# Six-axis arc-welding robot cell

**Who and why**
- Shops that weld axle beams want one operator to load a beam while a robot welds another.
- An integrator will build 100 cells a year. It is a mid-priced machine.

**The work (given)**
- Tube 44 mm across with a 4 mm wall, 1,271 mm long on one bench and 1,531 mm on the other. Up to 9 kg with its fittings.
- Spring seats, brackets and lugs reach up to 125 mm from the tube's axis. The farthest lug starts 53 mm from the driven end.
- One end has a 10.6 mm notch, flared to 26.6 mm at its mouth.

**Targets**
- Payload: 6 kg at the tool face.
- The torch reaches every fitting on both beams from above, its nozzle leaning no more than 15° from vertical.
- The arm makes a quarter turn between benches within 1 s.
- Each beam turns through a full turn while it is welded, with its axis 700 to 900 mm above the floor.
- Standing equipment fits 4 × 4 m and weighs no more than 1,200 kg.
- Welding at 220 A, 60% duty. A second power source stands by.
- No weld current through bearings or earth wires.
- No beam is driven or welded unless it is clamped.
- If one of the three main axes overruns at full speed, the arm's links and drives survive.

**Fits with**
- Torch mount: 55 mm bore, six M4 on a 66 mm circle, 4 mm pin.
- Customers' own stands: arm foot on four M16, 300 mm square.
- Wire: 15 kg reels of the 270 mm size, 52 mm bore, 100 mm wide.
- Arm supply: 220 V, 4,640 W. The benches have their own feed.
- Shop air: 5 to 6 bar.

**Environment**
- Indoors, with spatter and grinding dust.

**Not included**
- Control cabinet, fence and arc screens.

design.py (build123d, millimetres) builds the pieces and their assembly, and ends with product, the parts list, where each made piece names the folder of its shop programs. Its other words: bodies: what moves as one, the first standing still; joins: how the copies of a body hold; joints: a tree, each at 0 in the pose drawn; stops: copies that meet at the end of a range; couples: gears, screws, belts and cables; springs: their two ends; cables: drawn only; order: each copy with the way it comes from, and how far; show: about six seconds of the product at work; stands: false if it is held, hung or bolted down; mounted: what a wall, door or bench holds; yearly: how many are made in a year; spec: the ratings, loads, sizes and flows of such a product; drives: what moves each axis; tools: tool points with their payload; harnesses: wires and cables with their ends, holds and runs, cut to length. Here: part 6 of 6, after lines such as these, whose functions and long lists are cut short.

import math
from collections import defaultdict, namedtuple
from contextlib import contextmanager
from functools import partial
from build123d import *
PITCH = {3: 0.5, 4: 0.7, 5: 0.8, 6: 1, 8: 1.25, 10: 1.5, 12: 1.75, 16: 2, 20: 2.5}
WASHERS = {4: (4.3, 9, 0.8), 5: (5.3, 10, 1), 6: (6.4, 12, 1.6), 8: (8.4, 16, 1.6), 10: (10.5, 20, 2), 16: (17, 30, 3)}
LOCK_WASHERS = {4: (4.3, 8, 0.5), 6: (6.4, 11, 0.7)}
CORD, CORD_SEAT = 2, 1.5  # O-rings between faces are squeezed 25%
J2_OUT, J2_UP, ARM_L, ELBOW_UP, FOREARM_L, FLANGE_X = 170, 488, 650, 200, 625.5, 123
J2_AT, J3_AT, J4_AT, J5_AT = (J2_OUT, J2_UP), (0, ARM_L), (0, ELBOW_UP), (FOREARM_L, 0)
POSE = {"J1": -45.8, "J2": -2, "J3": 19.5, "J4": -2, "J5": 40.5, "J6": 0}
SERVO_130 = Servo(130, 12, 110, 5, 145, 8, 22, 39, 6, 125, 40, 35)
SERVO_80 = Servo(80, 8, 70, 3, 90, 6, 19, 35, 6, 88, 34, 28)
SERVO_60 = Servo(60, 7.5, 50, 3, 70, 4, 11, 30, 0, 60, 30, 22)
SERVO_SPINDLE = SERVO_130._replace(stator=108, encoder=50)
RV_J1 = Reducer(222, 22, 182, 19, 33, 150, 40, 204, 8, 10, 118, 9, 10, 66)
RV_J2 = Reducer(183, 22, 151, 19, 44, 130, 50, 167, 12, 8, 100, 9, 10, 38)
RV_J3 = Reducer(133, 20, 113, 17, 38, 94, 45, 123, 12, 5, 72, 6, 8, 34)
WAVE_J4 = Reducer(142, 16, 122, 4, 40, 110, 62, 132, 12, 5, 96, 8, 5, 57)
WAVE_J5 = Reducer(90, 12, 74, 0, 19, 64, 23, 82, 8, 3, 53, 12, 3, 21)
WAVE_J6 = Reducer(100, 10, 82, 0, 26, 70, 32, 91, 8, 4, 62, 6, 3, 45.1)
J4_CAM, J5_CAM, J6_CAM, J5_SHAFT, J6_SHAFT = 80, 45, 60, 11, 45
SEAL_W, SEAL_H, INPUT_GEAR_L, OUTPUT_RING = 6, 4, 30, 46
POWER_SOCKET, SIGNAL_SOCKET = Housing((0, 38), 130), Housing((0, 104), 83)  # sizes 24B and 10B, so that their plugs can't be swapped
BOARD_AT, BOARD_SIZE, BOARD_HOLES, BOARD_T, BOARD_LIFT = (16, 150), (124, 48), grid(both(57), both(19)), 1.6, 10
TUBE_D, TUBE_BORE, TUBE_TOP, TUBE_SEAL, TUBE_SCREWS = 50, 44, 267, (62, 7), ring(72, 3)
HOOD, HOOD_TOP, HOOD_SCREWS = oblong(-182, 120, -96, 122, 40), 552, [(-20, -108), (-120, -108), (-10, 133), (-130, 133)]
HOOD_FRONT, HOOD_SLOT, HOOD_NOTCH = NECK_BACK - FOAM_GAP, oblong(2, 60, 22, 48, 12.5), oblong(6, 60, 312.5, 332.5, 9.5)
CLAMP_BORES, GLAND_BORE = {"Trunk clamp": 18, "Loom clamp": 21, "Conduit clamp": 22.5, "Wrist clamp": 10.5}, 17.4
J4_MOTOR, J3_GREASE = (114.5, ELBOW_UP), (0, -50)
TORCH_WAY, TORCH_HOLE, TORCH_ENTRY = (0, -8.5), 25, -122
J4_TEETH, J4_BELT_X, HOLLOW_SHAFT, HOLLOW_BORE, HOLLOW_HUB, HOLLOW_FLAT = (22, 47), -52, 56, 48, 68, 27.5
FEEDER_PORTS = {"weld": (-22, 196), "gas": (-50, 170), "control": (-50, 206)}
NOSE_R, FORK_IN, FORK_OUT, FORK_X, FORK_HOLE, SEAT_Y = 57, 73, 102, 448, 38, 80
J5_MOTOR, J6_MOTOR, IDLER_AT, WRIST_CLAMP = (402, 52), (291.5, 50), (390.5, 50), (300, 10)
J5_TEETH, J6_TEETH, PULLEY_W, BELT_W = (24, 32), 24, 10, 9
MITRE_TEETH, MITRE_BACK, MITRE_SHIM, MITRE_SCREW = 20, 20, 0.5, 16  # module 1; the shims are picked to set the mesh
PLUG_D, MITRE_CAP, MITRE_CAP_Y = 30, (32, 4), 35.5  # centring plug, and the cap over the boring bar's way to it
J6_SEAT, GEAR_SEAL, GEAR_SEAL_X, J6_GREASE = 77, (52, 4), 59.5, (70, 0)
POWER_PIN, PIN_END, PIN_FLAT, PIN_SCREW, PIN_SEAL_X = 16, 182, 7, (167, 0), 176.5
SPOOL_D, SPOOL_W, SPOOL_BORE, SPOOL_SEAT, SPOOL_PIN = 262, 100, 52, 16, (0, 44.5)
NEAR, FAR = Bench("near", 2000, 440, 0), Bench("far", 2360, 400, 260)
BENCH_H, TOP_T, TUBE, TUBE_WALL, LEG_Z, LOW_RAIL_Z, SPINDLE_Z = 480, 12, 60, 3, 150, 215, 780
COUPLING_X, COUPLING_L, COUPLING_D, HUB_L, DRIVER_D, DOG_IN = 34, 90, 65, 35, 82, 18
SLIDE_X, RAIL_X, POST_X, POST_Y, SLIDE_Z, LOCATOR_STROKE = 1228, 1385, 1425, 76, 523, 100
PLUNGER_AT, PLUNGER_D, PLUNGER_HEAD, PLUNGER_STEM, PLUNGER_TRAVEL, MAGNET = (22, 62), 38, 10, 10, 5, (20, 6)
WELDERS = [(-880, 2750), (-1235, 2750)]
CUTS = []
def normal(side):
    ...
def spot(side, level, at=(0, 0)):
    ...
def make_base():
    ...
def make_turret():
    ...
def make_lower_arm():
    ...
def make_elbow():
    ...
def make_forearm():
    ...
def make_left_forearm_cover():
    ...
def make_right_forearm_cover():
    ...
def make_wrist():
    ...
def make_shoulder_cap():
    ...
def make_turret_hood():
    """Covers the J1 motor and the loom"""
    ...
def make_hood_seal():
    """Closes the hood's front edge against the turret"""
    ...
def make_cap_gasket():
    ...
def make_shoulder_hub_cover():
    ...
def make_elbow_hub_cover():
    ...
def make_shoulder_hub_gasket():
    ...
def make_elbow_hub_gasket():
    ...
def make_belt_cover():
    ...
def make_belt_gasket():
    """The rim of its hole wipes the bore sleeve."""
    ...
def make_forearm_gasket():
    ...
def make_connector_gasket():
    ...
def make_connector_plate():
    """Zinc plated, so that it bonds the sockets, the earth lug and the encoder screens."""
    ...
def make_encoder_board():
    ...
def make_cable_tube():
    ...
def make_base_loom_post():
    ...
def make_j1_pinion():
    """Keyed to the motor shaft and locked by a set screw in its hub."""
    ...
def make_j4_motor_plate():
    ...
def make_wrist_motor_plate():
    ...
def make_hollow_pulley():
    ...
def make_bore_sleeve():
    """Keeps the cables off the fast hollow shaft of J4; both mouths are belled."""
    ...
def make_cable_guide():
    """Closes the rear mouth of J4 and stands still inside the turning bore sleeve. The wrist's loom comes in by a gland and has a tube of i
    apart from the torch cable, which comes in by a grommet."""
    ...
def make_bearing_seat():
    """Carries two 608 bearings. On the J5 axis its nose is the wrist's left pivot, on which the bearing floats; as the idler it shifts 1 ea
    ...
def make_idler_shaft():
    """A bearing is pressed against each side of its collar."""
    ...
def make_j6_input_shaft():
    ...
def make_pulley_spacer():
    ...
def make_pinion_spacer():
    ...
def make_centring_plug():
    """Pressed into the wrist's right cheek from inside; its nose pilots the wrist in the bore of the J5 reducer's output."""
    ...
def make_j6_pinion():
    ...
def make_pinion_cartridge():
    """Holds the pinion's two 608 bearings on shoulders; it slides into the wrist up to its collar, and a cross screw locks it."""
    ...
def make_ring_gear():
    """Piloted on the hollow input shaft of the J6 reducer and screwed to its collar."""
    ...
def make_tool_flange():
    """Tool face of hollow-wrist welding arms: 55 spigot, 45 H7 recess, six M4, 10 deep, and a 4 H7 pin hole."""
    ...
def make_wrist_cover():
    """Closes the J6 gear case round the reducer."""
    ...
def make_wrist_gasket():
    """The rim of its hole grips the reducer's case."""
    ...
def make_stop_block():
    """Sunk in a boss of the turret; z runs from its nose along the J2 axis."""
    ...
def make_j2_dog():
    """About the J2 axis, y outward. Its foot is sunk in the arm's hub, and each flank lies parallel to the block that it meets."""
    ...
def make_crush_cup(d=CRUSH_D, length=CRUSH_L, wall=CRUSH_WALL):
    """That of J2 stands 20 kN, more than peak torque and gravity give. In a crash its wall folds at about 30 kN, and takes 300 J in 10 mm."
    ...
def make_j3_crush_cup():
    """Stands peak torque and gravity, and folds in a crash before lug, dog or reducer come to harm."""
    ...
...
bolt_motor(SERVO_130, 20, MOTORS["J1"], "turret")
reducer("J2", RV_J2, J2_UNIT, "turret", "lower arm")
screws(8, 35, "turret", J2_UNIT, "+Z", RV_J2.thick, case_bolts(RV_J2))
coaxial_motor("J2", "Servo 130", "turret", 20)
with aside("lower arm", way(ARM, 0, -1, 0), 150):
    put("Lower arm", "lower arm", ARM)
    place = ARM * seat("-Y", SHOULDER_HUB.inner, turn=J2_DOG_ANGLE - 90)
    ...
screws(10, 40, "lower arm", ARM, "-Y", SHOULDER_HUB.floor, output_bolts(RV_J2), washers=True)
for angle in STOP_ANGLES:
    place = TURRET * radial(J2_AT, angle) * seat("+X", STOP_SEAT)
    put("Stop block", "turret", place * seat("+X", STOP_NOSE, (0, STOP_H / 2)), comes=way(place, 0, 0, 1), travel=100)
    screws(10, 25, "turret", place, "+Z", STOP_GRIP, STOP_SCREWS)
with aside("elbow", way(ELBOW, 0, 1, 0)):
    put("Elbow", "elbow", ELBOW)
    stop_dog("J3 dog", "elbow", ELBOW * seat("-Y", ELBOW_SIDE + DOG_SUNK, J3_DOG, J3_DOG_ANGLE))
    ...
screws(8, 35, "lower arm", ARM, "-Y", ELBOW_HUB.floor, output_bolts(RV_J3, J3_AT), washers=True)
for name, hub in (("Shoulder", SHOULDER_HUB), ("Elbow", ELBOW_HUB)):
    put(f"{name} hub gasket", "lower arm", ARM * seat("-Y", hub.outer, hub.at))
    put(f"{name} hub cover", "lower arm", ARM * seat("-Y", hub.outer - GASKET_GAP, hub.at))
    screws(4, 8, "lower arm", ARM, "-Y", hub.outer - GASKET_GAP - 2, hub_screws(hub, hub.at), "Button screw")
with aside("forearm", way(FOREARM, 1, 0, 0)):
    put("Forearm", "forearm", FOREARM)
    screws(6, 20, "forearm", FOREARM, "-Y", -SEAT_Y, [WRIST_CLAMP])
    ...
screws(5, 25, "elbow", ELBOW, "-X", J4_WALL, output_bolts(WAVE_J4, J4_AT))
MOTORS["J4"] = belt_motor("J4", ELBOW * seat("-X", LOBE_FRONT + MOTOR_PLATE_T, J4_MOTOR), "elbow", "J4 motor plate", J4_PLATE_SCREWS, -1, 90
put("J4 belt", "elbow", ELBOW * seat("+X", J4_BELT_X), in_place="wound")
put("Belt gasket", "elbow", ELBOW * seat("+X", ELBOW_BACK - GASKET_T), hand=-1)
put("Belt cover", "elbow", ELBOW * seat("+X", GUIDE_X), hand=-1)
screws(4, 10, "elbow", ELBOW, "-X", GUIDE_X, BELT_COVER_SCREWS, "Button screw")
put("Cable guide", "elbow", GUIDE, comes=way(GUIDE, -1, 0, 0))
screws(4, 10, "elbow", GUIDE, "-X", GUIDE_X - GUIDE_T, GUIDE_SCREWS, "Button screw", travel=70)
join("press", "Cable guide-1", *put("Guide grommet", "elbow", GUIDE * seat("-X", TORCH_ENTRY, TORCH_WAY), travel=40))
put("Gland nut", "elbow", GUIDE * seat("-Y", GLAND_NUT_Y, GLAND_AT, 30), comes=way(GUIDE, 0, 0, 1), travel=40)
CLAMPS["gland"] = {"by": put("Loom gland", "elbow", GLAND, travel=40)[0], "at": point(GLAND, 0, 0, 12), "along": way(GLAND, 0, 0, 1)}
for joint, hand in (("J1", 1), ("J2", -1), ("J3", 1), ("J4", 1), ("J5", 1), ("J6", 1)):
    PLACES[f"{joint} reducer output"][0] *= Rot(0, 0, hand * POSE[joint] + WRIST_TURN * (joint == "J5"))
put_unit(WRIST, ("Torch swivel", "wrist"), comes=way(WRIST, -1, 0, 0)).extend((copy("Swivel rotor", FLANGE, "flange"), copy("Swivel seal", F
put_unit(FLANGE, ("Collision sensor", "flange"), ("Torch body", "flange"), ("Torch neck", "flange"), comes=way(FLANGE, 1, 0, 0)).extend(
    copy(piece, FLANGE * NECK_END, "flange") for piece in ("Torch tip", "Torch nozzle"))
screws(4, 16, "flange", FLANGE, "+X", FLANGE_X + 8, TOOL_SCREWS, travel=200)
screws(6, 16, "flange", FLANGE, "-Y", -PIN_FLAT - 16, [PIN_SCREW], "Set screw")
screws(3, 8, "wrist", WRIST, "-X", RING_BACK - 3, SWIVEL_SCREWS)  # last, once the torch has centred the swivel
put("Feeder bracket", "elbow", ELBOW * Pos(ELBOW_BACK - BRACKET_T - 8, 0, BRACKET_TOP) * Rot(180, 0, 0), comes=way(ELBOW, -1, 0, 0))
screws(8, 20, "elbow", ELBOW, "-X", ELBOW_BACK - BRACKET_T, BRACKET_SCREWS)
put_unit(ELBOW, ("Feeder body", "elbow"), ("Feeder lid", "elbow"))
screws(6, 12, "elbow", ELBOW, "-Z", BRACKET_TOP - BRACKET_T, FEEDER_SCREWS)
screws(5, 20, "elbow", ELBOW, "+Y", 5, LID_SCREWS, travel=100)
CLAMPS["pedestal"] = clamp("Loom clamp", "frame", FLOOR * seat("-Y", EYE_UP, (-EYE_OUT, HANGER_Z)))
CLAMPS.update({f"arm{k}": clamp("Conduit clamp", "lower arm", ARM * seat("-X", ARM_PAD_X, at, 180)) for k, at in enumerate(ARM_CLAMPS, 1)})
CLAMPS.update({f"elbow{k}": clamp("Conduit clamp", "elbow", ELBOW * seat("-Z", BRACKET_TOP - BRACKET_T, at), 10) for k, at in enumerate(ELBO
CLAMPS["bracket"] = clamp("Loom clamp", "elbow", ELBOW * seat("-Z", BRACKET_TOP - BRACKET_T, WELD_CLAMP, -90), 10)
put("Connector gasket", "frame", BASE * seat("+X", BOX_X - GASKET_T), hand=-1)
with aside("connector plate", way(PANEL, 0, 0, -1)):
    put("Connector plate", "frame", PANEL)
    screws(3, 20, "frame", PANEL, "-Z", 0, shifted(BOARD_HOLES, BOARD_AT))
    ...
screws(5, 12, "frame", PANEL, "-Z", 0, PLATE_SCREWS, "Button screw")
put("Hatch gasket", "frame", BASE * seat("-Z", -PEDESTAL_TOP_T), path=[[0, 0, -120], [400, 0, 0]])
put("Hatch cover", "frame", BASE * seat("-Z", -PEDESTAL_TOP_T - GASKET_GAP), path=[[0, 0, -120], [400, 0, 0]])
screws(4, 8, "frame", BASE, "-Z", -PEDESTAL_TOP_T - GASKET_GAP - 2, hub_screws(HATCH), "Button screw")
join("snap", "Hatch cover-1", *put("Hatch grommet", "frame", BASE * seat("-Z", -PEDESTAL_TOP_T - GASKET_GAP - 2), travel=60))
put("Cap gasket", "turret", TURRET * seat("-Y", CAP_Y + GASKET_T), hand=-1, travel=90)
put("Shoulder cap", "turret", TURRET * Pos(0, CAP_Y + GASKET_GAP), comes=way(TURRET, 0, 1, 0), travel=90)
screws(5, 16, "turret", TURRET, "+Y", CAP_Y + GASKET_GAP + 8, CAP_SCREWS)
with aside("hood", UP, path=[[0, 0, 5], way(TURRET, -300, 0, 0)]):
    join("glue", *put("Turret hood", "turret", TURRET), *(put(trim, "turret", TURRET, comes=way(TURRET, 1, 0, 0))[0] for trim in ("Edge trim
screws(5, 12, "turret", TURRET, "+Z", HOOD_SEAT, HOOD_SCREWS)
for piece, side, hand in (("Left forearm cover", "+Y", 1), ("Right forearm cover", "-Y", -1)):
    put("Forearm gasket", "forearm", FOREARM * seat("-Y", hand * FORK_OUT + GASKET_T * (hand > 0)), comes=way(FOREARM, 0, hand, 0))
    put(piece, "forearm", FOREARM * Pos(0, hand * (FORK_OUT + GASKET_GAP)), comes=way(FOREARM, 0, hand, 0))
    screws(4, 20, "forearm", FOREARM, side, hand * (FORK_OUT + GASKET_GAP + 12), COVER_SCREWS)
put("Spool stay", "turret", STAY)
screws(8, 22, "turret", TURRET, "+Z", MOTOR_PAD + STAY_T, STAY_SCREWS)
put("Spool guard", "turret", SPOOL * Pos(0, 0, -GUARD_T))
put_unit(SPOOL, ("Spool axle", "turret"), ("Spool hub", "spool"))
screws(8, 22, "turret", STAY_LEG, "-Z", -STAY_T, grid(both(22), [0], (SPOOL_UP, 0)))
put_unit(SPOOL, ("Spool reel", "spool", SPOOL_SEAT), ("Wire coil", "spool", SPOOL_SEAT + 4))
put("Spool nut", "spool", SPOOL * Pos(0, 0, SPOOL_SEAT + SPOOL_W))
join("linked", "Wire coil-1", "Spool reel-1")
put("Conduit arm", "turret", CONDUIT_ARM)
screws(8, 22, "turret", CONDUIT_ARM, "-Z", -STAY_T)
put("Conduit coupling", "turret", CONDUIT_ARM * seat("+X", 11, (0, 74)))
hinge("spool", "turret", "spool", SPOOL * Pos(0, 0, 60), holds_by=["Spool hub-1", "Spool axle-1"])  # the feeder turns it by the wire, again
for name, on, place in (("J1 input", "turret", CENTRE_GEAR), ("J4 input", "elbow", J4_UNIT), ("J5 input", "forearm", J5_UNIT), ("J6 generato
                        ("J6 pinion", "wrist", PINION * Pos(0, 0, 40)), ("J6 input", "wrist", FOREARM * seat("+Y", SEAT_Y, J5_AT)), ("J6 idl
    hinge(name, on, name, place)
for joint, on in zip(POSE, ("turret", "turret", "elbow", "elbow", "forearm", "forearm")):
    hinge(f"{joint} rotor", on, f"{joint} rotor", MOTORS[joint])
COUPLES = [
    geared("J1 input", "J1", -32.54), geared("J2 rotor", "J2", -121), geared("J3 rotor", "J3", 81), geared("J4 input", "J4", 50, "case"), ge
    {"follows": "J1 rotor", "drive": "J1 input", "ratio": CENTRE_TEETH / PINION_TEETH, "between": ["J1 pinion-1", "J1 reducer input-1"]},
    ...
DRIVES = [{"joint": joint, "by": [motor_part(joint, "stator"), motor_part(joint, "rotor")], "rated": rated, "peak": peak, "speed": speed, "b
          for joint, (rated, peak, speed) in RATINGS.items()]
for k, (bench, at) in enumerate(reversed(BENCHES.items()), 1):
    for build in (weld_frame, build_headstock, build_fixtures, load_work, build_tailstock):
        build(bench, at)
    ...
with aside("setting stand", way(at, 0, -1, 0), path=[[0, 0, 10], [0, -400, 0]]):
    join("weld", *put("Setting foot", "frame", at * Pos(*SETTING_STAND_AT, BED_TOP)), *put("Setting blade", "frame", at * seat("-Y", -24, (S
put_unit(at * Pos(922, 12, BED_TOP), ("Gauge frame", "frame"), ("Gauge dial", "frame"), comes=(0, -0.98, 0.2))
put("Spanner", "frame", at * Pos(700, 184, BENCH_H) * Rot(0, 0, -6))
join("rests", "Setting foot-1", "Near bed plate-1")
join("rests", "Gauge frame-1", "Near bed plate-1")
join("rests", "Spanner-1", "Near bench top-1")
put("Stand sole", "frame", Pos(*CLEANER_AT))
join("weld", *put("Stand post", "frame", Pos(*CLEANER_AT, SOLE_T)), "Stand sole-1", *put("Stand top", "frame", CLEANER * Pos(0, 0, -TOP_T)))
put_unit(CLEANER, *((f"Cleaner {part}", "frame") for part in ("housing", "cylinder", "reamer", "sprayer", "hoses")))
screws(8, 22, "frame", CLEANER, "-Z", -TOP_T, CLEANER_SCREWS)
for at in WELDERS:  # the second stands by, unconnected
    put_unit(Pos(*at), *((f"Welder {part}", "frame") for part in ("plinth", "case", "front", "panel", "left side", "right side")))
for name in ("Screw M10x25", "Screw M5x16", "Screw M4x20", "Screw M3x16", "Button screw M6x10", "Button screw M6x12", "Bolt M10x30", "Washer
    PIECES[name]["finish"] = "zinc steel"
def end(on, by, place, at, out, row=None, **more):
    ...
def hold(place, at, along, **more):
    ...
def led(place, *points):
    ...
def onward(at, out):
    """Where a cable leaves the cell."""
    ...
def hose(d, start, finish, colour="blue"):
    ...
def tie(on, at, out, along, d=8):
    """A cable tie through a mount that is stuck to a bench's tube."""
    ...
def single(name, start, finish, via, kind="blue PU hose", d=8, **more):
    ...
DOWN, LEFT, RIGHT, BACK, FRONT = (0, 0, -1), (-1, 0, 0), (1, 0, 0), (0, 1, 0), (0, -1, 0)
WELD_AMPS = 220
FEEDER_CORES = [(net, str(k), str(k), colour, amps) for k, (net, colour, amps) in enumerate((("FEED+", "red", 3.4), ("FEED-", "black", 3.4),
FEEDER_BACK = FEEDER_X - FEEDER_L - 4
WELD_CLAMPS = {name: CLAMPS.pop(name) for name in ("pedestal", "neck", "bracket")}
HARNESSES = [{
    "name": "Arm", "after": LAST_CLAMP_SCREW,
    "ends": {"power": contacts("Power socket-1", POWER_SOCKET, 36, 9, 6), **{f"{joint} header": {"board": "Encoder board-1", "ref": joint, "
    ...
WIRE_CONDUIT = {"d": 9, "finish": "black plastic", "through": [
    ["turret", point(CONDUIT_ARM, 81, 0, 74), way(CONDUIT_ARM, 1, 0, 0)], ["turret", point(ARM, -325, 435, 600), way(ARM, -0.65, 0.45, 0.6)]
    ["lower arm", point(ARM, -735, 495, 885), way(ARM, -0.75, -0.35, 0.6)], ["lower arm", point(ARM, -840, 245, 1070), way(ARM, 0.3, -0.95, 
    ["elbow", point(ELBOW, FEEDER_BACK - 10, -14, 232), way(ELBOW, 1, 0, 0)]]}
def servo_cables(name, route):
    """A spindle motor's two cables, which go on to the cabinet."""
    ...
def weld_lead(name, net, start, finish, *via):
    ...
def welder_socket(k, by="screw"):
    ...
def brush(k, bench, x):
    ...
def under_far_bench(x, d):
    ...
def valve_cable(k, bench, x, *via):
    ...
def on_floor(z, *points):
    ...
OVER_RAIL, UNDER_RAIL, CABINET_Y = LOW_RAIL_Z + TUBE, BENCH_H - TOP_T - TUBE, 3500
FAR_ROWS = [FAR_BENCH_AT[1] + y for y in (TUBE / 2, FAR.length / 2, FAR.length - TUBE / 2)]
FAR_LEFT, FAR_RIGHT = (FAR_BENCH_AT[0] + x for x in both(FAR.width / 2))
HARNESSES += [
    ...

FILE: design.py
    *servo_cables("far", lambda k: [920 - 30 * k, (-60, 3130 + 50 * k, 200), (-60 + 20 * k, CABINET_Y, 6)]),

    *servo_cables("near", lambda k: [690 + 70 * k, (-240 - 40 * k, 230, 420), (-130, 330, 310), tie("Far cross rail-5", (-44 - 24 * k, FAR_ROWS[0], UNDER_RAIL), DOWN, BACK, 10), 1156,
                                     *under_far_bench(50 - 24 * k, 10), (50 - 24 * k, CABINET_Y, 6)]),
    valve_cable(1, FAR, -24, 760, (-90, 1150, 390)),
    valve_cable(2, NEAR, 0, 680, (1450, 140, 390), tie("Near cross rail-6", (NEAR.length / 2, 200, UNDER_RAIL), DOWN, LEFT, 5), 975, tie("Near cross rail-4", (TUBE / 2, 250, UNDER_RAIL), DOWN, LEFT, 5),
                320, tie("Far cross rail-5", (-130, FAR_ROWS[0], UNDER_RAIL), DOWN, BACK, 5), 1165),
    # Weld lead, feeder cable and gas hose run unbroken to the feeder: up the J1 axis from the pedestal's foot, then hanging behind the lower arm.
    {"name": "Welding leads", "after": "Hatch grommet-1",
     "ends": {"weld in": welder_socket(2), "control in": {**welder_socket(1, "M23 6"), "fitted_in_place": True}, "gas in": onward((1000, 2250, 4), FRONT),
              **{name: end("Feeder body-1", by, ELBOW, (FEEDER_BACK, *at), (-1, 0, 0)) for (name, at), by in zip(FEEDER_PORTS.items(), ("screw", "fitting", "lead"))}},
     "holds": {**WELD_CLAMPS, "floor": hold(FLOOR, (-330, 0, 11), (1, 0, 0)), "feeder": hold(ELBOW, (FEEDER_BACK - 70, 20, 140), (0, -0.6, 0.8)),
               **{f"rail {k}": tie(f"Far long rail-{k}", (x, 2480, LOW_RAIL_Z), DOWN, RIGHT, 7) for k, x in enumerate((FAR_LEFT + TUBE / 2, FAR_RIGHT - TUBE / 2), 1)}},
     "runs": [{"via": ["weld in", 2490, *on_floor(7, (-780, 2480), (-640, 2400), (-440, 2450), (-200, 2560), (600, 2250), (1040, 1860)), "floor"], "dressed": True},
              ["control in", 700, "rail 1", 341, "rail 2", 1270, "floor"],
              ["gas in", 548, "floor"], {"via": ["floor", 380, *led(FLOOR, (-70, 0, 11)), "pedestal"], "cover": "ties"},
              ["pedestal", 900, *led(BASE, (0, 0, -20), (0, 9, 150), (0, 9, 260)), "neck"],
              {"via": ["neck", 1230, *led(TURRET, (10, 35, 590), (-70, 10, 650), (-190, -50, 580), (-290, -70, 650), (-170, 15, 920), (0, 46, 1200)), "bracket", 185, "feeder"], "cover": "ties"},
              *(["feeder", length, name] for name, length in zip(FEEDER_PORTS, (106, 115, 140)))],
     "wires": [["WELD+", f"weld in.{k}", f"weld.{k}", "35 mm2 silicone flex black", WELD_AMPS / 2] for k in (1, 2)],
     "cables": [{"kind": "6x0.75 robot cable", "d": 7, "from": "control in", "to": "control", "cores": FEEDER_CORES}, hose(8, "gas in", "gas", "black")]},
    weld_lead("Return lead", "WELD-", welder_socket(0), brush(1, FAR, 9), 1795, *on_floor(7, (-940, 2490), (-800, 2360), (-650, 2335), (-440, 2400), (-100, 2490)), (FAR_RIGHT + 12, 2577, 80),
              tie("Far long rail-4", (FAR_RIGHT, 2577, 440), RIGHT, UP, 14), 390, (FAR_RIGHT + 12, 2577, 510), (75, 2577, 620), (75, 2577, SPINDLE_Z)),
    weld_lead("Return link", "WELD-", brush(1, FAR, 25), brush(2, NEAR, 17), 565, (75, 2561, SPINDLE_Z), (75, 2555, 560), (FAR_RIGHT + 14, 2480, 500), (FAR_RIGHT + 12, 2400, 440),
              *(item for y in range(2300, 700, -400) for item in (tie("Far long rail-4", (FAR_RIGHT, y, 440), RIGHT, FRONT, 14), 400)), tie("Far long rail-4", (FAR_RIGHT, 700, 440), RIGHT, FRONT, 14),
              615, (FAR_RIGHT + 12, 600, 440), (257, 370, 600), (257, 370, SPINDLE_Z)),
    *(single(name, end("Welder case-1", "lead", Pos(*WELDERS[0]), (100, 590, z), BACK), onward((-100, y, 7), (-1, 0, 0)), [length, (-686, 3450, z - 50)], kind, d, amps=amps)
      for name, z, y, length, kind, d, amps in (("Welder mains", 400, 3570, 900, "4x4 cable", 14, 18), ("Welder interface", 140, 3460, 750, "12x0.25 screened cable", 11, 0.1))),
]


def copies(piece, shape):
    """The piece at each of its places. A bought one is listed with the threads that it comes with."""
    threads = [{"male": cut.kind == "thread", "d": cut.size, "pitch": cut.more.get("pitch") or PITCH[cut.size], "from": list(start := spot(cut.side, cut.level, at)), "to": list(start - normal(cut.side) * cut.depth)}
               for cut in CUTS if cut.kind in ("tap", "thread") for at in cut.where]
    if threads and "bought" in PIECES[piece]:
        PIECES[piece]["threads"] = threads
    CUTS.clear()
    return [place * shape for place in PLACES[piece]]


def arm_at(angles, seconds, **more):
    return {"move": {**{joint: round(angle - POSE[joint], 1) for joint, angle in zip(POSE, angles)}, **more}, "seconds": seconds}


# Taught points: the torch above and on the seam of each spring seat on the near bench
ABOVE_FIRST, ON_FIRST = (-15, 30.5, 2, -21.5, 40.5, -25), (-17.5, 33.8, 6.1, -24, 32.5, -25)
ABOVE_SECOND, ON_SECOND = (4, 28, 4.5, 20.5, 45, 25), (6.9, 30.7, 10.3, 22.5, 36.5, 25)
SHOW = [arm_at(ABOVE_FIRST, 1, **{"near locator": LOCATOR_STROKE}), arm_at(ON_FIRST, 0.4), {"move": {"near spindle": 360, "spool": 120}, "seconds": 1.4, "steady": True}, arm_at(ABOVE_FIRST, 0.3),
        arm_at(ABOVE_SECOND, 0.7), arm_at(ON_SECOND, 0.4), {"move": {"near spindle": 0, "spool": 240}, "seconds": 1.4, "steady": True}, arm_at(ABOVE_SECOND, 0.3), arm_at(POSE.values(), 1, **{"near locator": 0})]

if __name__ == "__main__":
    assembly = Compound(children=[
        *copies("Base", make_base()),  # Base
        *copies("Tailstock body", make_tailstock_body()),  # Tailstock body
        *copies("Turret", make_turret()),  # Turret
        *copies("Lower arm", make_lower_arm()),  # Lower arm
        *copies("Elbow", make_elbow()),  # Elbow
        *copies("Forearm", make_forearm()),  # Forearm
        *copies("Wrist", make_wrist()),  # Wrist
        *copies("Left forearm cover", make_left_forearm_cover()),  # Left forearm cover
        *copies("Right forearm cover", make_right_forearm_cover()),  # Right forearm cover
        *copies("Shoulder cap", make_shoulder_cap()),  # Shoulder cap
        *copies("Turret hood", make_turret_hood()),  # Turret hood
        *copies("Spool guard", make_spool_guard()),  # Spool guard
        *copies("Shoulder hub cover", make_shoulder_hub_cover()),  # Shoulder hub cover
        *copies("Elbow hub cover", make_elbow_hub_cover()),  # Elbow hub cover
        *copies("Belt cover", make_belt_cover()),  # Belt cover
        *copies("Connector plate", make_connector_plate()),  # Connector plate
        *copies("Feeder bracket", make_feeder_bracket()),  # Feeder bracket
        *copies("Spool stay", make_spool_stay()),  # Spool stay
        *copies("Conduit arm", make_conduit_arm()),  # Conduit arm
        *copies("Stop block", make_stop_block()),  # Stop block
        *copies("J1 stop", make_j1_stop()),  # J1 stop
        *copies("J2 dog", make_j2_dog()),  # J2 dog
        *copies("Crush cup", make_crush_cup()),  # Crush cup
        *copies("Stop dog", make_stop_dog()),  # Stop dog
        *copies("J3 crush cup", make_j3_crush_cup()),  # J3 crush cup
        *copies("J1 buffer", make_j1_buffer()),  # J1 buffer
        *copies("Quill cap", make_quill_cap()),  # Quill cap
        *copies("Cylinder plate", make_cylinder_plate()),  # Cylinder plate
        *copies("Base loom post", make_base_loom_post()),  # Base loom post
        *copies("J4 motor plate", make_j4_motor_plate()),  # J4 motor plate
        *copies("Wrist motor plate", make_wrist_motor_plate()),  # Wrist motor plate
        *copies("Guide plate", make_guide_plate()),  # Guide plate
        *copies("Locator slide", make_locator_slide()),  # Locator slide
        *copies("Locator post", make_locator_post()),  # Locator post
        *copies("Locator fence", make_locator_fence()),  # Locator fence
        *copies("Locator nest", make_locator_nest()),  # Locator nest
        *copies("Nest tray", make_nest_tray()),  # Nest tray
        *copies("Nest plunger", make_nest_plunger()),  # Nest plunger
        *copies("Nest spring", make_nest_spring()),  # Nest spring
        *copies("End stop", make_end_stop()),  # End stop
        *copies("Pedestal leg", make_pedestal_leg()),  # Pedestal leg
        *copies("Pedestal rail", make_pedestal_rail()),  # Pedestal rail
        *copies("Pedestal sole", make_pedestal_sole()),  # Pedestal sole
        *copies("Pedestal top", make_pedestal_top()),  # Pedestal top
        *copies("Lead hanger", make_lead_hanger()),  # Lead hanger
        *copies("Hatch cover", make_hatch_cover()),  # Hatch cover
        *copies("Stand sole", make_stand_sole()),  # Stand sole
        *copies("Stand post", make_stand_post()),  # Stand post
        *copies("Stand top", make_stand_top()),  # Stand top
        *copies("Bench leg", make_bench_leg()),  # Bench leg
        *copies("Bench post", make_bench_post()),  # Bench post
        *copies("Near long rail", make_near_long_rail()),  # Near long rail
        *copies("Far long rail", make_far_long_rail()),  # Far long rail
        *copies("Near cross rail", make_near_cross_rail()),  # Near cross rail
        *copies("Far cross rail", make_far_cross_rail()),  # Far cross rail
        *copies("Leg plate", make_leg_plate()),  # Leg plate
        *copies("Near bench top", make_near_bench_top()),  # Near bench top
        *copies("Far bench top", make_far_bench_top()),  # Far bench top
        *copies("Shim pad", make_shim_pad()),  # Shim pad
        *copies("Height block", make_height_block()),  # Height block
        *copies("Near bed plate", make_near_bed_plate()),  # Near bed plate
        *copies("Far bed plate", make_far_bed_plate()),  # Far bed plate
        *copies("Foot plate", make_foot_plate()),  # Foot plate
        *copies("Upright", make_upright()),  # Upright
        *copies("Gusset", make_gusset()),  # Gusset
        *copies("Riser web", make_riser_web()),  # Riser web
        *copies("Riser top", make_riser_top()),  # Riser top
        *copies("Rest foot", make_rest_foot()),  # Rest foot
        *copies("Rest post", make_rest_post()),  # Rest post
        *copies("Rest head", make_rest_head()),  # Rest head
        *copies("Setting foot", make_setting_foot()),  # Setting foot
        *copies("Setting blade", make_setting_blade()),  # Setting blade
        *copies("Spindle housing", make_spindle_housing()),  # Spindle housing
        *copies("Gearbox flange", make_gearbox_flange()),  # Gearbox flange
        *copies("Cable tube", make_cable_tube()),  # Cable tube
        *copies("Bearing seat", make_bearing_seat()),  # Bearing seat
        *copies("Idler shaft", make_idler_shaft()),  # Idler shaft
        *copies("J6 input shaft", make_j6_input_shaft()),  # J6 input shaft
        *copies("Pulley spacer", make_pulley_spacer()),  # Pulley spacer
        *copies("Pinion spacer", make_pinion_spacer()),  # Pinion spacer
        *copies("Centring plug", make_centring_plug()),  # Centring plug
        *copies("Pinion cartridge", make_pinion_cartridge()),  # Pinion cartridge
        *copies("Spindle", make_spindle()),  # Spindle
        *copies("Bearing spacer", make_bearing_spacer()),  # Bearing spacer
        *copies("Outer spacer", make_outer_spacer()),  # Outer spacer
        *copies("Driver hub", make_driver_hub()),  # Driver hub
        *copies("Insulator", make_insulator()),  # Insulator
        *copies("Work driver", make_work_driver()),  # Work driver
        *copies("Quill", make_quill()),  # Quill
        *copies("Tail arbor", make_tail_arbor()),  # Tail arbor
        *copies("Tail inner spacer", make_tail_inner_spacer()),  # Tail inner spacer
        *copies("Tail outer spacer", make_tail_outer_spacer()),  # Tail outer spacer
        *copies("Tail cup", make_tail_cup()),  # Tail cup
        *copies("Tool flange", make_tool_flange()),  # Tool flange
        *copies("J1 pinion", make_j1_pinion()),  # J1 pinion
        *copies("J6 pinion", make_j6_pinion()),  # J6 pinion
        *copies("Ring gear", make_ring_gear()),  # Ring gear
        *copies("Hollow pulley", make_hollow_pulley()),  # Hollow pulley
        *copies("Wrist cover", make_wrist_cover()),  # Wrist cover
        *copies("Bore sleeve", make_bore_sleeve()),  # Bore sleeve
        *copies("Cable guide", make_cable_guide()),  # Cable guide
        *copies("Connector gasket", make_connector_gasket()),  # Connector gasket
        *copies("Shoulder hub gasket", make_shoulder_hub_gasket()),  # Shoulder hub gasket

        *copies("Elbow hub gasket", make_elbow_hub_gasket()),  # Elbow hub gasket
        *copies("Belt gasket", make_belt_gasket()),  # Belt gasket
        *copies("Forearm gasket", make_forearm_gasket()),  # Forearm gasket
        *copies("Hatch gasket", make_hatch_gasket()),  # Hatch gasket
        *copies("Cap gasket", make_cap_gasket()),  # Cap gasket
        *copies("Wrist gasket", make_wrist_gasket()),  # Wrist gasket
        *copies("Hood seal", make_hood_seal()),  # Hood seal
        *copies("Encoder board", make_encoder_board()),  # Encoder board
        *copies("Servo 130 stator", make_stator(SERVO_130)),  # Servo 130 stator
        *copies("Servo 130 rotor", make_rotor(SERVO_130)),  # Servo 130 rotor
        *copies("Servo 130 brake", make_brake(SERVO_130)),  # Servo 130 brake
        *copies("Servo 130 encoder", make_encoder(SERVO_130)),  # Servo 130 encoder
        *copies("Servo 80 stator", make_stator(SERVO_80)),  # Servo 80 stator
        *copies("Servo 80 rotor", make_rotor(SERVO_80)),  # Servo 80 rotor
        *copies("Servo 80 brake", make_brake(SERVO_80)),  # Servo 80 brake
        *copies("Servo 80 encoder", make_encoder(SERVO_80)),  # Servo 80 encoder
        *copies("Servo 60 stator", make_stator(SERVO_60)),  # Servo 60 stator
        *copies("Servo 60 rotor", make_rotor(SERVO_60)),  # Servo 60 rotor
        *copies("Servo 60 brake", make_brake(SERVO_60)),  # Servo 60 brake
        *copies("Servo 60 encoder", make_encoder(SERVO_60)),  # Servo 60 encoder
        *copies("Spindle servo stator", make_stator(SERVO_SPINDLE)),  # Spindle servo stator
        *copies("Spindle servo rotor", make_rotor(SERVO_SPINDLE)),  # Spindle servo rotor
        *copies("Spindle servo brake", make_brake(SERVO_SPINDLE)),  # Spindle servo brake
        *copies("Spindle servo encoder", make_ribbed_encoder(SERVO_SPINDLE)),  # Spindle servo encoder
        *copies("J1 reducer case", make_reducer_case(RV_J1)),  # J1 reducer case
        *copies("J1 reducer output", make_reducer_output(RV_J1)),  # J1 reducer output
        *copies("J1 reducer seal", make_oil_seal(RV_J1.out)),  # J1 reducer seal
        *copies("J1 reducer input", make_centre_gear()),  # J1 reducer input
        *copies("J2 reducer case", make_reducer_case(RV_J2)),  # J2 reducer case
        *copies("J2 reducer output", make_reducer_output(RV_J2)),  # J2 reducer output
        *copies("J2 reducer seal", make_oil_seal(RV_J2.out)),  # J2 reducer seal
        *copies("J2 reducer input", make_input_gear(RV_J2, SERVO_130, INPUT_GEAR_L)),  # J2 reducer input
        *copies("J3 reducer case", make_reducer_case(RV_J3)),  # J3 reducer case
        *copies("J3 reducer output", make_reducer_output(RV_J3)),  # J3 reducer output
        *copies("J3 reducer seal", make_oil_seal(RV_J3.out)),  # J3 reducer seal
        *copies("J3 reducer input", make_input_gear(RV_J3, SERVO_80, INPUT_GEAR_L)),  # J3 reducer input
        *copies("J4 reducer case", make_reducer_case(WAVE_J4, HOLLOW_SHAFT)),  # J4 reducer case
        *copies("J4 reducer output", make_reducer_output(WAVE_J4, J4_CAM)),  # J4 reducer output
        *copies("J4 reducer seal", make_oil_seal(WAVE_J4.out)),  # J4 reducer seal
        *copies("J4 reducer input", make_hollow_wave_generator()),  # J4 reducer input
        *copies("J5 reducer case", make_reducer_case(WAVE_J5, J5_SHAFT)),  # J5 reducer case
        *copies("J5 reducer output", make_reducer_output(WAVE_J5, J5_CAM)),  # J5 reducer output
        *copies("J5 reducer seal", make_oil_seal(WAVE_J5.out)),  # J5 reducer seal
        *copies("J5 reducer input", make_wave_generator()),  # J5 reducer input
        *copies("J6 reducer case", make_reducer_case(WAVE_J6, J6_SHAFT)),  # J6 reducer case
        *copies("J6 reducer output", make_reducer_output(WAVE_J6, J6_CAM)),  # J6 reducer output
        *copies("J6 reducer seal", make_oil_seal(WAVE_J6.out)),  # J6 reducer seal
        *copies("J6 reducer input", make_j6_wave_generator()),  # J6 reducer input
        *copies("Gearbox case", make_gearbox_case()),  # Gearbox case
        *copies("Gearbox adapter", make_gearbox_adapter()),  # Gearbox adapter
        *copies("Gearbox output", make_gearbox_output()),  # Gearbox output
        *copies("Gearbox input", make_gearbox_input()),  # Gearbox input
        *copies("Gearbox hub", make_coupling_hub(25, 8, 15.8)),  # Gearbox hub
        *copies("Coupling spider", make_ring(30, COUPLING_D - 1, COUPLING_L - 2 * HUB_L)),  # Coupling spider
        *copies("Spindle hub", make_coupling_hub(22, 6, 13.8)),  # Spindle hub
        *copies("Bearing 608 inner", make_inner_ring(*BEARINGS["608"])),  # Bearing 608 inner
        *copies("Bearing 608 outer", make_outer_ring(*BEARINGS["608"])),  # Bearing 608 outer
        *copies("Bearing 6203 inner", make_inner_ring(*BEARINGS["6203"])),  # Bearing 6203 inner
        *copies("Bearing 6203 outer", make_outer_ring(*BEARINGS["6203"])),  # Bearing 6203 outer
        *copies("Bearing 6205 inner", make_inner_ring(*BEARINGS["6205"])),  # Bearing 6205 inner
        *copies("Bearing 6205 outer", make_outer_ring(*BEARINGS["6205"])),  # Bearing 6205 outer
        *copies("Bearing 6806 inner", make_inner_ring(*BEARINGS["6806"])),  # Bearing 6806 inner
        *copies("Bearing 6806 outer", make_outer_ring(*BEARINGS["6806"])),  # Bearing 6806 outer
        *copies("Bearing 6813 inner", make_inner_ring(*BEARINGS["6813"])),  # Bearing 6813 inner
        *copies("Bearing 6813 outer", make_outer_ring(*BEARINGS["6813"])),  # Bearing 6813 outer
        *copies("Tube seal", make_oil_seal(TUBE_D, *TUBE_SEAL)),  # Tube seal
        *copies("Gear seal", make_oil_seal(J6_SHAFT, *GEAR_SEAL)),  # Gear seal
        *copies("Mitre cap", make_sealing_cap(*MITRE_CAP)),  # Mitre cap
        *copies("J1 O-ring", make_o_ring(RV_J1.body - 3, CORD)),  # J1 O-ring
        *copies("J2 O-ring", make_o_ring(RV_J2.body - 3, CORD)),  # J2 O-ring
        *copies("J3 O-ring", make_o_ring(RV_J3.body - 3, CORD)),  # J3 O-ring
        *copies("J4 motor pulley", make_pulley(*PULLEYS["J4 motor pulley"])),  # J4 motor pulley
        *copies("J5 motor pulley", make_pulley(*PULLEYS["J5 motor pulley"])),  # J5 motor pulley
        *copies("J5 input pulley", make_pulley(*PULLEYS["J5 input pulley"])),  # J5 input pulley
        *copies("J6 motor pulley", make_pulley(*PULLEYS["J6 motor pulley"])),  # J6 motor pulley
        *copies("Idler pulley", make_pulley(*PULLEYS["Idler pulley"])),  # Idler pulley
        *copies("J6 driven pulley", make_pulley(*PULLEYS["J6 driven pulley"])),  # J6 driven pulley
        *copies("J4 belt", make_belt(5, (J4_MOTOR, J4_TEETH[0]), (J4_AT, J4_TEETH[1]))),  # J4 belt
        *copies("J5 belt", make_belt(3, (J5_MOTOR, J5_TEETH[0]), (J5_AT, J5_TEETH[1]))),  # J5 belt
        *copies("J6 first belt", make_belt(3, (J6_MOTOR, J6_TEETH), (IDLER_AT, J6_TEETH))),  # J6 first belt
        *copies("J6 second belt", make_belt(3, (IDLER_AT, J6_TEETH), (J5_AT, J6_TEETH))),  # J6 second belt
        *copies("Mitre gear", make_mitre_gear()),  # Mitre gear
        *copies("Mitre shim", make_ring(8.1, 12, MITRE_SHIM)),  # Mitre shim
        *copies("Wave spring", make_wave_spring()),  # Wave spring
        *copies("Insulating bush", make_insulating_bush()),  # Insulating bush
        *copies("Floating joint", make_floating_joint()),  # Floating joint
        *copies("Nest magnet", make_dowel(*MAGNET)),  # Nest magnet
        *copies("Lock washer M4", make_ring(*LOCK_WASHERS[4])),  # Lock washer M4
        *copies("Lock washer M6", make_ring(*LOCK_WASHERS[6])),  # Lock washer M6
        *copies("Grease plug", make_grease_plug()),  # Grease plug
        *copies("Ball oiler", make_ball_oiler()),  # Ball oiler
        *copies("Coupling key", make_key(6, 6, 32)),  # Coupling key
        *copies("Driver key", make_key(10, 8, 32)),  # Driver key
        *copies("Shim ring", make_ring(25, 32, 2)),  # Shim ring
        *copies("Tube grommet", make_cable_bush(TUBE_BORE)),  # Tube grommet
        *copies("Fork grommet", make_cable_bush(FORK_HOLE, 20)),  # Fork grommet
        *copies("Guide grommet", make_cable_bush(TORCH_HOLE, 19.5)),  # Guide grommet
        *copies("Loom gland", make_loom_gland()),  # Loom gland
        *copies("Gland nut", make_gland_nut()),  # Gland nut
        *copies("Hatch grommet", make_cable_bush(FORK_HOLE, 22)),  # Hatch grommet
        *copies("Edge trim", make_edge_trim("Z", HOOD_SLOT, HOOD_TOP - 9, HOOD_TOP)),  # Edge trim
        *copies("Side trim", make_edge_trim("Y", HOOD_NOTCH, -95, -90)),  # Side trim
        *copies("Trunk clamp", make_cable_clamp(CLAMP_BORES["Trunk clamp"])),  # Trunk clamp
        *copies("Loom clamp", make_cable_clamp(CLAMP_BORES["Loom clamp"])),  # Loom clamp
        *copies("Conduit clamp", make_cable_clamp(CLAMP_BORES["Conduit clamp"])),  # Conduit clamp
        *copies("Wrist clamp", make_cable_clamp(CLAMP_BORES["Wrist clamp"])),  # Wrist clamp
        *copies("Tie mount", make_tie_mount()),  # Tie mount
        *copies("Board spacer", make_ring(3.2, 6, BOARD_LIFT)),  # Board spacer
        *copies("Levelling foot", make_levelling_foot()),  # Levelling foot
        *copies("Power socket", make_panel_socket(POWER_SOCKET)),  # Power socket
        *copies("Signal socket", make_panel_socket(SIGNAL_SOCKET)),  # Signal socket
        *copies("Encoder battery", make_battery()),  # Encoder battery
        *copies("Collision sensor", make_collision_sensor()),  # Collision sensor
        *copies("Torch body", make_torch_body()),  # Torch body
        *copies("Torch neck", make_torch_neck()),  # Torch neck
        *copies("Torch tip", make_torch_tip()),  # Torch tip
        *copies("Torch nozzle", make_torch_nozzle()),  # Torch nozzle
        *copies("Torch swivel", make_torch_swivel()),  # Torch swivel
        *copies("Swivel rotor", make_swivel_rotor()),  # Swivel rotor
        *copies("Swivel seal", make_o_ring(POWER_PIN - 3.5, CORD)),  # Swivel seal
        *copies("Feeder body", make_feeder_body()),  # Feeder body
        *copies("Feeder lid", make_feeder_lid()),  # Feeder lid
        *copies("Spool axle", make_spool_axle()),  # Spool axle
        *copies("Spool hub", make_spool_hub()),  # Spool hub
        *copies("Spool nut", make_ring_nut(48, 2, 76, 12)),  # Spool nut
        *copies("Spool reel", make_spool_reel()),  # Spool reel
        *copies("Wire coil", make_ring(180, SPOOL_D - 12, SPOOL_W - 8)),  # Wire coil
        *copies("Conduit coupling", make_conduit_coupling()),  # Conduit coupling
        *copies("Earth brush", make_earth_brush()),  # Earth brush
        *copies("Welder case", make_welder_case()),  # Welder case
        *copies("Welder front", make_welder_front()),  # Welder front
        *copies("Welder panel", make_welder_panel()),  # Welder panel
        *copies("Welder left side", make_welder_side(-1)),  # Welder left side
        *copies("Welder right side", make_welder_side(1)),  # Welder right side
        *copies("Welder plinth", make_welder_plinth()),  # Welder plinth
        *copies("Cleaner housing", make_cleaner_housing()),  # Cleaner housing
        *copies("Cleaner cylinder", make_cleaner_cylinder()),  # Cleaner cylinder
        *copies("Cleaner reamer", make_cleaner_reamer()),  # Cleaner reamer
        *copies("Cleaner sprayer", make_cleaner_sprayer()),  # Cleaner sprayer
        *copies("Cleaner hoses", make_cleaner_hoses()),  # Cleaner hoses
        *copies("Cylinder barrel", make_cylinder_barrel()),  # Cylinder barrel
        *copies("Cylinder rod", make_cylinder_rod()),  # Cylinder rod
        *copies("Cylinder switch", make_cylinder_switch()),  # Cylinder switch
        *copies("Pressure switch", make_pressure_switch()),  # Pressure switch
        *copies("Hand valve", make_hand_valve()),  # Hand valve
        *copies("Valve knob", make_valve_knob()),  # Valve knob
        *copies("Rodless barrel", make_rodless_barrel()),  # Rodless barrel
        *copies("Rodless carriage", make_rodless_carriage()),  # Rodless carriage
        *copies("Guide rail", make_guide_rail()),  # Guide rail
        *copies("Guide block", make_guide_block()),  # Guide block
        *copies("Cable duct", make_cable_duct()),  # Cable duct
        *copies("Valve unit", make_valve_unit()),  # Valve unit
        *copies("Near work tube", make_work_tube(NEAR)),  # Near work tube
        *copies("Far work tube", make_work_tube(FAR)),  # Far work tube
        *copies("Spring seat", make_spring_seat()),  # Spring seat
        *copies("Axle bracket", make_axle_bracket()),  # Axle bracket
        *copies("Damper lug", make_damper_lug()),  # Damper lug
        *copies("Spanner", make_spanner()),  # Spanner
        *copies("Gauge frame", make_gauge_frame()),  # Gauge frame
        *copies("Gauge dial", make_gauge_dial()),  # Gauge dial
        *copies("Dowel", make_dowel(10, 30)),  # Dowel
        *copies("Foot dowel", make_dowel(8, 28)),  # Foot dowel
        *copies("Tool dowel", make_dowel(4, 12)),  # Tool dowel
        *copies("Screw M8x25", make_cap_screw(8, 25)),  # Screw M8x25
        *copies("O-ring 76", make_o_ring(76, CORD)),  # O-ring 76
        *copies("Screw M10x40", make_cap_screw(10, 40)),  # Screw M10x40
        *copies("Screw M10x35", make_cap_screw(10, 35)),  # Screw M10x35
        *copies("O-ring 52", make_o_ring(52, CORD)),  # O-ring 52
        *copies("Screw M5x12", make_cap_screw(5, 12)),  # Screw M5x12
        *copies("Washer M16", make_ring(*WASHERS[16])),  # Washer M16
        *copies("Bolt M16x40", make_hex_bolt(16, 40)),  # Bolt M16x40
        *copies("Screw M4x8", make_cap_screw(4, 8)),  # Screw M4x8
        *copies("Panel nut M20", make_nut(20, 10)),  # Panel nut M20
        *copies("Button screw M6x10", make_button_screw(6, 10)),  # Button screw M6x10
        *copies("Button screw M6x12", make_button_screw(6, 12)),  # Button screw M6x12
        *copies("Screw M3x20", make_cap_screw(3, 20)),  # Screw M3x20
        *copies("Nut M3", make_nut(3, 2.4, 5.5)),  # Nut M3
        *copies("Button screw M5x12", make_button_screw(5, 12)),  # Button screw M5x12
        *copies("Screw M6x10", make_cap_screw(6, 10)),  # Screw M6x10
        *copies("Screw M6x12", make_cap_screw(6, 12)),  # Screw M6x12
        *copies("O-ring 110", make_o_ring(110, CORD)),  # O-ring 110
        *copies("Set screw M5x8", make_set_screw(5, 8)),  # Set screw M5x8
        *copies("Screw M8x20", make_cap_screw(8, 20)),  # Screw M8x20
        *copies("Screw M8x35", make_cap_screw(8, 35)),  # Screw M8x35

        *copies("Screw M5x40", make_cap_screw(5, 40)),  # Screw M5x40
        *copies("O-ring 46", make_o_ring(46, CORD)),  # O-ring 46
        *copies("Washer M10", make_ring(*WASHERS[10])),  # Washer M10
        *copies("Screw M5x30", make_cap_screw(5, 30)),  # Screw M5x30
        *copies("O-ring 70", make_o_ring(70, CORD)),  # O-ring 70
        *copies("Screw M6x20", make_cap_screw(6, 20)),  # Screw M6x20
        *copies("Washer M8", make_ring(*WASHERS[8])),  # Washer M8
        *copies("Button screw M4x8", make_button_screw(4, 8)),  # Button screw M4x8
        *copies("Button screw M4x6", make_button_screw(4, 6)),  # Button screw M4x6
        *copies("Set screw M4x4", make_set_screw(4, 4)),  # Set screw M4x4
        *copies("Screw M4x16", make_cap_screw(4, 16)),  # Screw M4x16
        *copies("Screw M3x8", make_cap_screw(3, 8)),  # Screw M3x8
        *copies("Screw M3x18", make_cap_screw(3, 18)),  # Screw M3x18
        *copies("Screw M3x16", make_cap_screw(3, 16)),  # Screw M3x16
        *copies("Washer M4", make_ring(*WASHERS[4])),  # Washer M4
        *copies("Screw M4x12", make_cap_screw(4, 12)),  # Screw M4x12
        *copies("Set screw M3x5", make_set_screw(3, 5)),  # Set screw M3x5
        *copies("Set screw M4x8", make_set_screw(4, 8)),  # Set screw M4x8
        *copies("Screw M5x25", make_cap_screw(5, 25)),  # Screw M5x25
        *copies("Set screw M5x6", make_set_screw(5, 6)),  # Set screw M5x6
        *copies("Screw M5x20", make_cap_screw(5, 20)),  # Screw M5x20
        *copies("Screw M5x16", make_cap_screw(5, 16)),  # Screw M5x16
        *copies("Screw M4x20", make_cap_screw(4, 20)),  # Screw M4x20
        *copies("Screw M8x22", make_cap_screw(8, 22)),  # Screw M8x22
        *copies("Lock nut M20", make_nut(20, 10)),  # Lock nut M20
        *copies("Bolt M10x30", make_hex_bolt(10, 30)),  # Bolt M10x30
        *copies("Spindle nut", make_nut(24, 12)),  # Spindle nut
        *copies("Screw M8x30", make_cap_screw(8, 30)),  # Screw M8x30
        *copies("Set screw M8x16", make_set_screw(8, 16)),  # Set screw M8x16
        *copies("Set screw M10x25", make_set_screw(10, 25)),  # Set screw M10x25
        *copies("Screw M6x16", make_cap_screw(6, 16)),  # Screw M6x16
        *copies("Washer M6", make_ring(*WASHERS[6])),  # Washer M6
        *copies("Washer M5", make_ring(*WASHERS[5])),  # Washer M5
        *copies("Screw M5x14", make_cap_screw(5, 14)),  # Screw M5x14
        *copies("Screw M8x200", make_cap_screw(8, 200)),  # Screw M8x200
        *copies("Screw M12x25", make_cap_screw(12, 25)),  # Screw M12x25
        *copies("Screw M10x70", make_cap_screw(10, 70)),  # Screw M10x70
        *copies("Screw M6x25", make_cap_screw(6, 25)),  # Screw M6x25
        *copies("Screw M6x30", make_cap_screw(6, 30)),  # Screw M6x30
        *copies("Screw M10x25", make_cap_screw(10, 25)),  # Screw M10x25
        *copies("Screw M12x45", make_cap_screw(12, 45)),  # Screw M12x45
        *copies("Set screw M4x5", make_set_screw(4, 5)),  # Set screw M4x5
        *copies("Nut M6", make_nut(6, 5.2, 10)),  # Nut M6
        *copies("Nut M10", make_nut(10, 8.4, 16)),  # Nut M10
        *copies("Lock nut M8", make_lock_nut()),  # Lock nut M8
        *copies("Rod nut", make_nut(16, 8)),  # Rod nut
        *copies("Screw M10x20", make_cap_screw(10, 20)),  # Screw M10x20
        *copies("Screw M8x45", make_cap_screw(8, 45)),  # Screw M8x45
        *copies("Button screw M4x10", make_button_screw(4, 10)),  # Button screw M4x10
        *copies("Set screw M6x16", make_set_screw(6, 16)),  # Set screw M6x16
    ])

product = {
    "name": "Six-axis welding robot cell",
    "yearly": 100,
    "pieces": PIECES,
    "bodies": BODIES,
    "joins": JOINS,
    "joints": JOINTS,
    "stops": STOPS,
    "springs": SPRINGS,
    "couples": COUPLES,
    "drives": DRIVES,
    "tools": [{"on": "Tool flange-1", "at": point(FLANGE, FLANGE_X, 0, 0), "payload_kg": 6}],
    "harnesses": HARNESSES,
    "cables": [WIRE_CONDUIT],
    "order": ORDER[0],
    "stands": False,
    # The soles are anchored to the floor; the benches and power sources only stand on it
    "mounted": [name for name in BODIES["frame"] if name.rpartition("-")[0] in ("Pedestal sole", "Stand sole", "Levelling foot", "Welder plinth")],
    "show": SHOW,
    "spec": {"grams": 1000000,
             "volts": 220, "watts": 4640, "mates": [["Tool flange-1", "PCD 66"], ["Base-1", "holes 300"]],
             "loads": [{"on": "Tool flange-1", "newtons": 60, "way": DOWN}, {"on": "Feeder body-1", "newtons": 150, "way": DOWN}, {"on": "Spool reel-1", "newtons": 200, "way": DOWN},
                       {"on": "Work driver-2", "newtons": 1850, "way": LEFT}]},
}
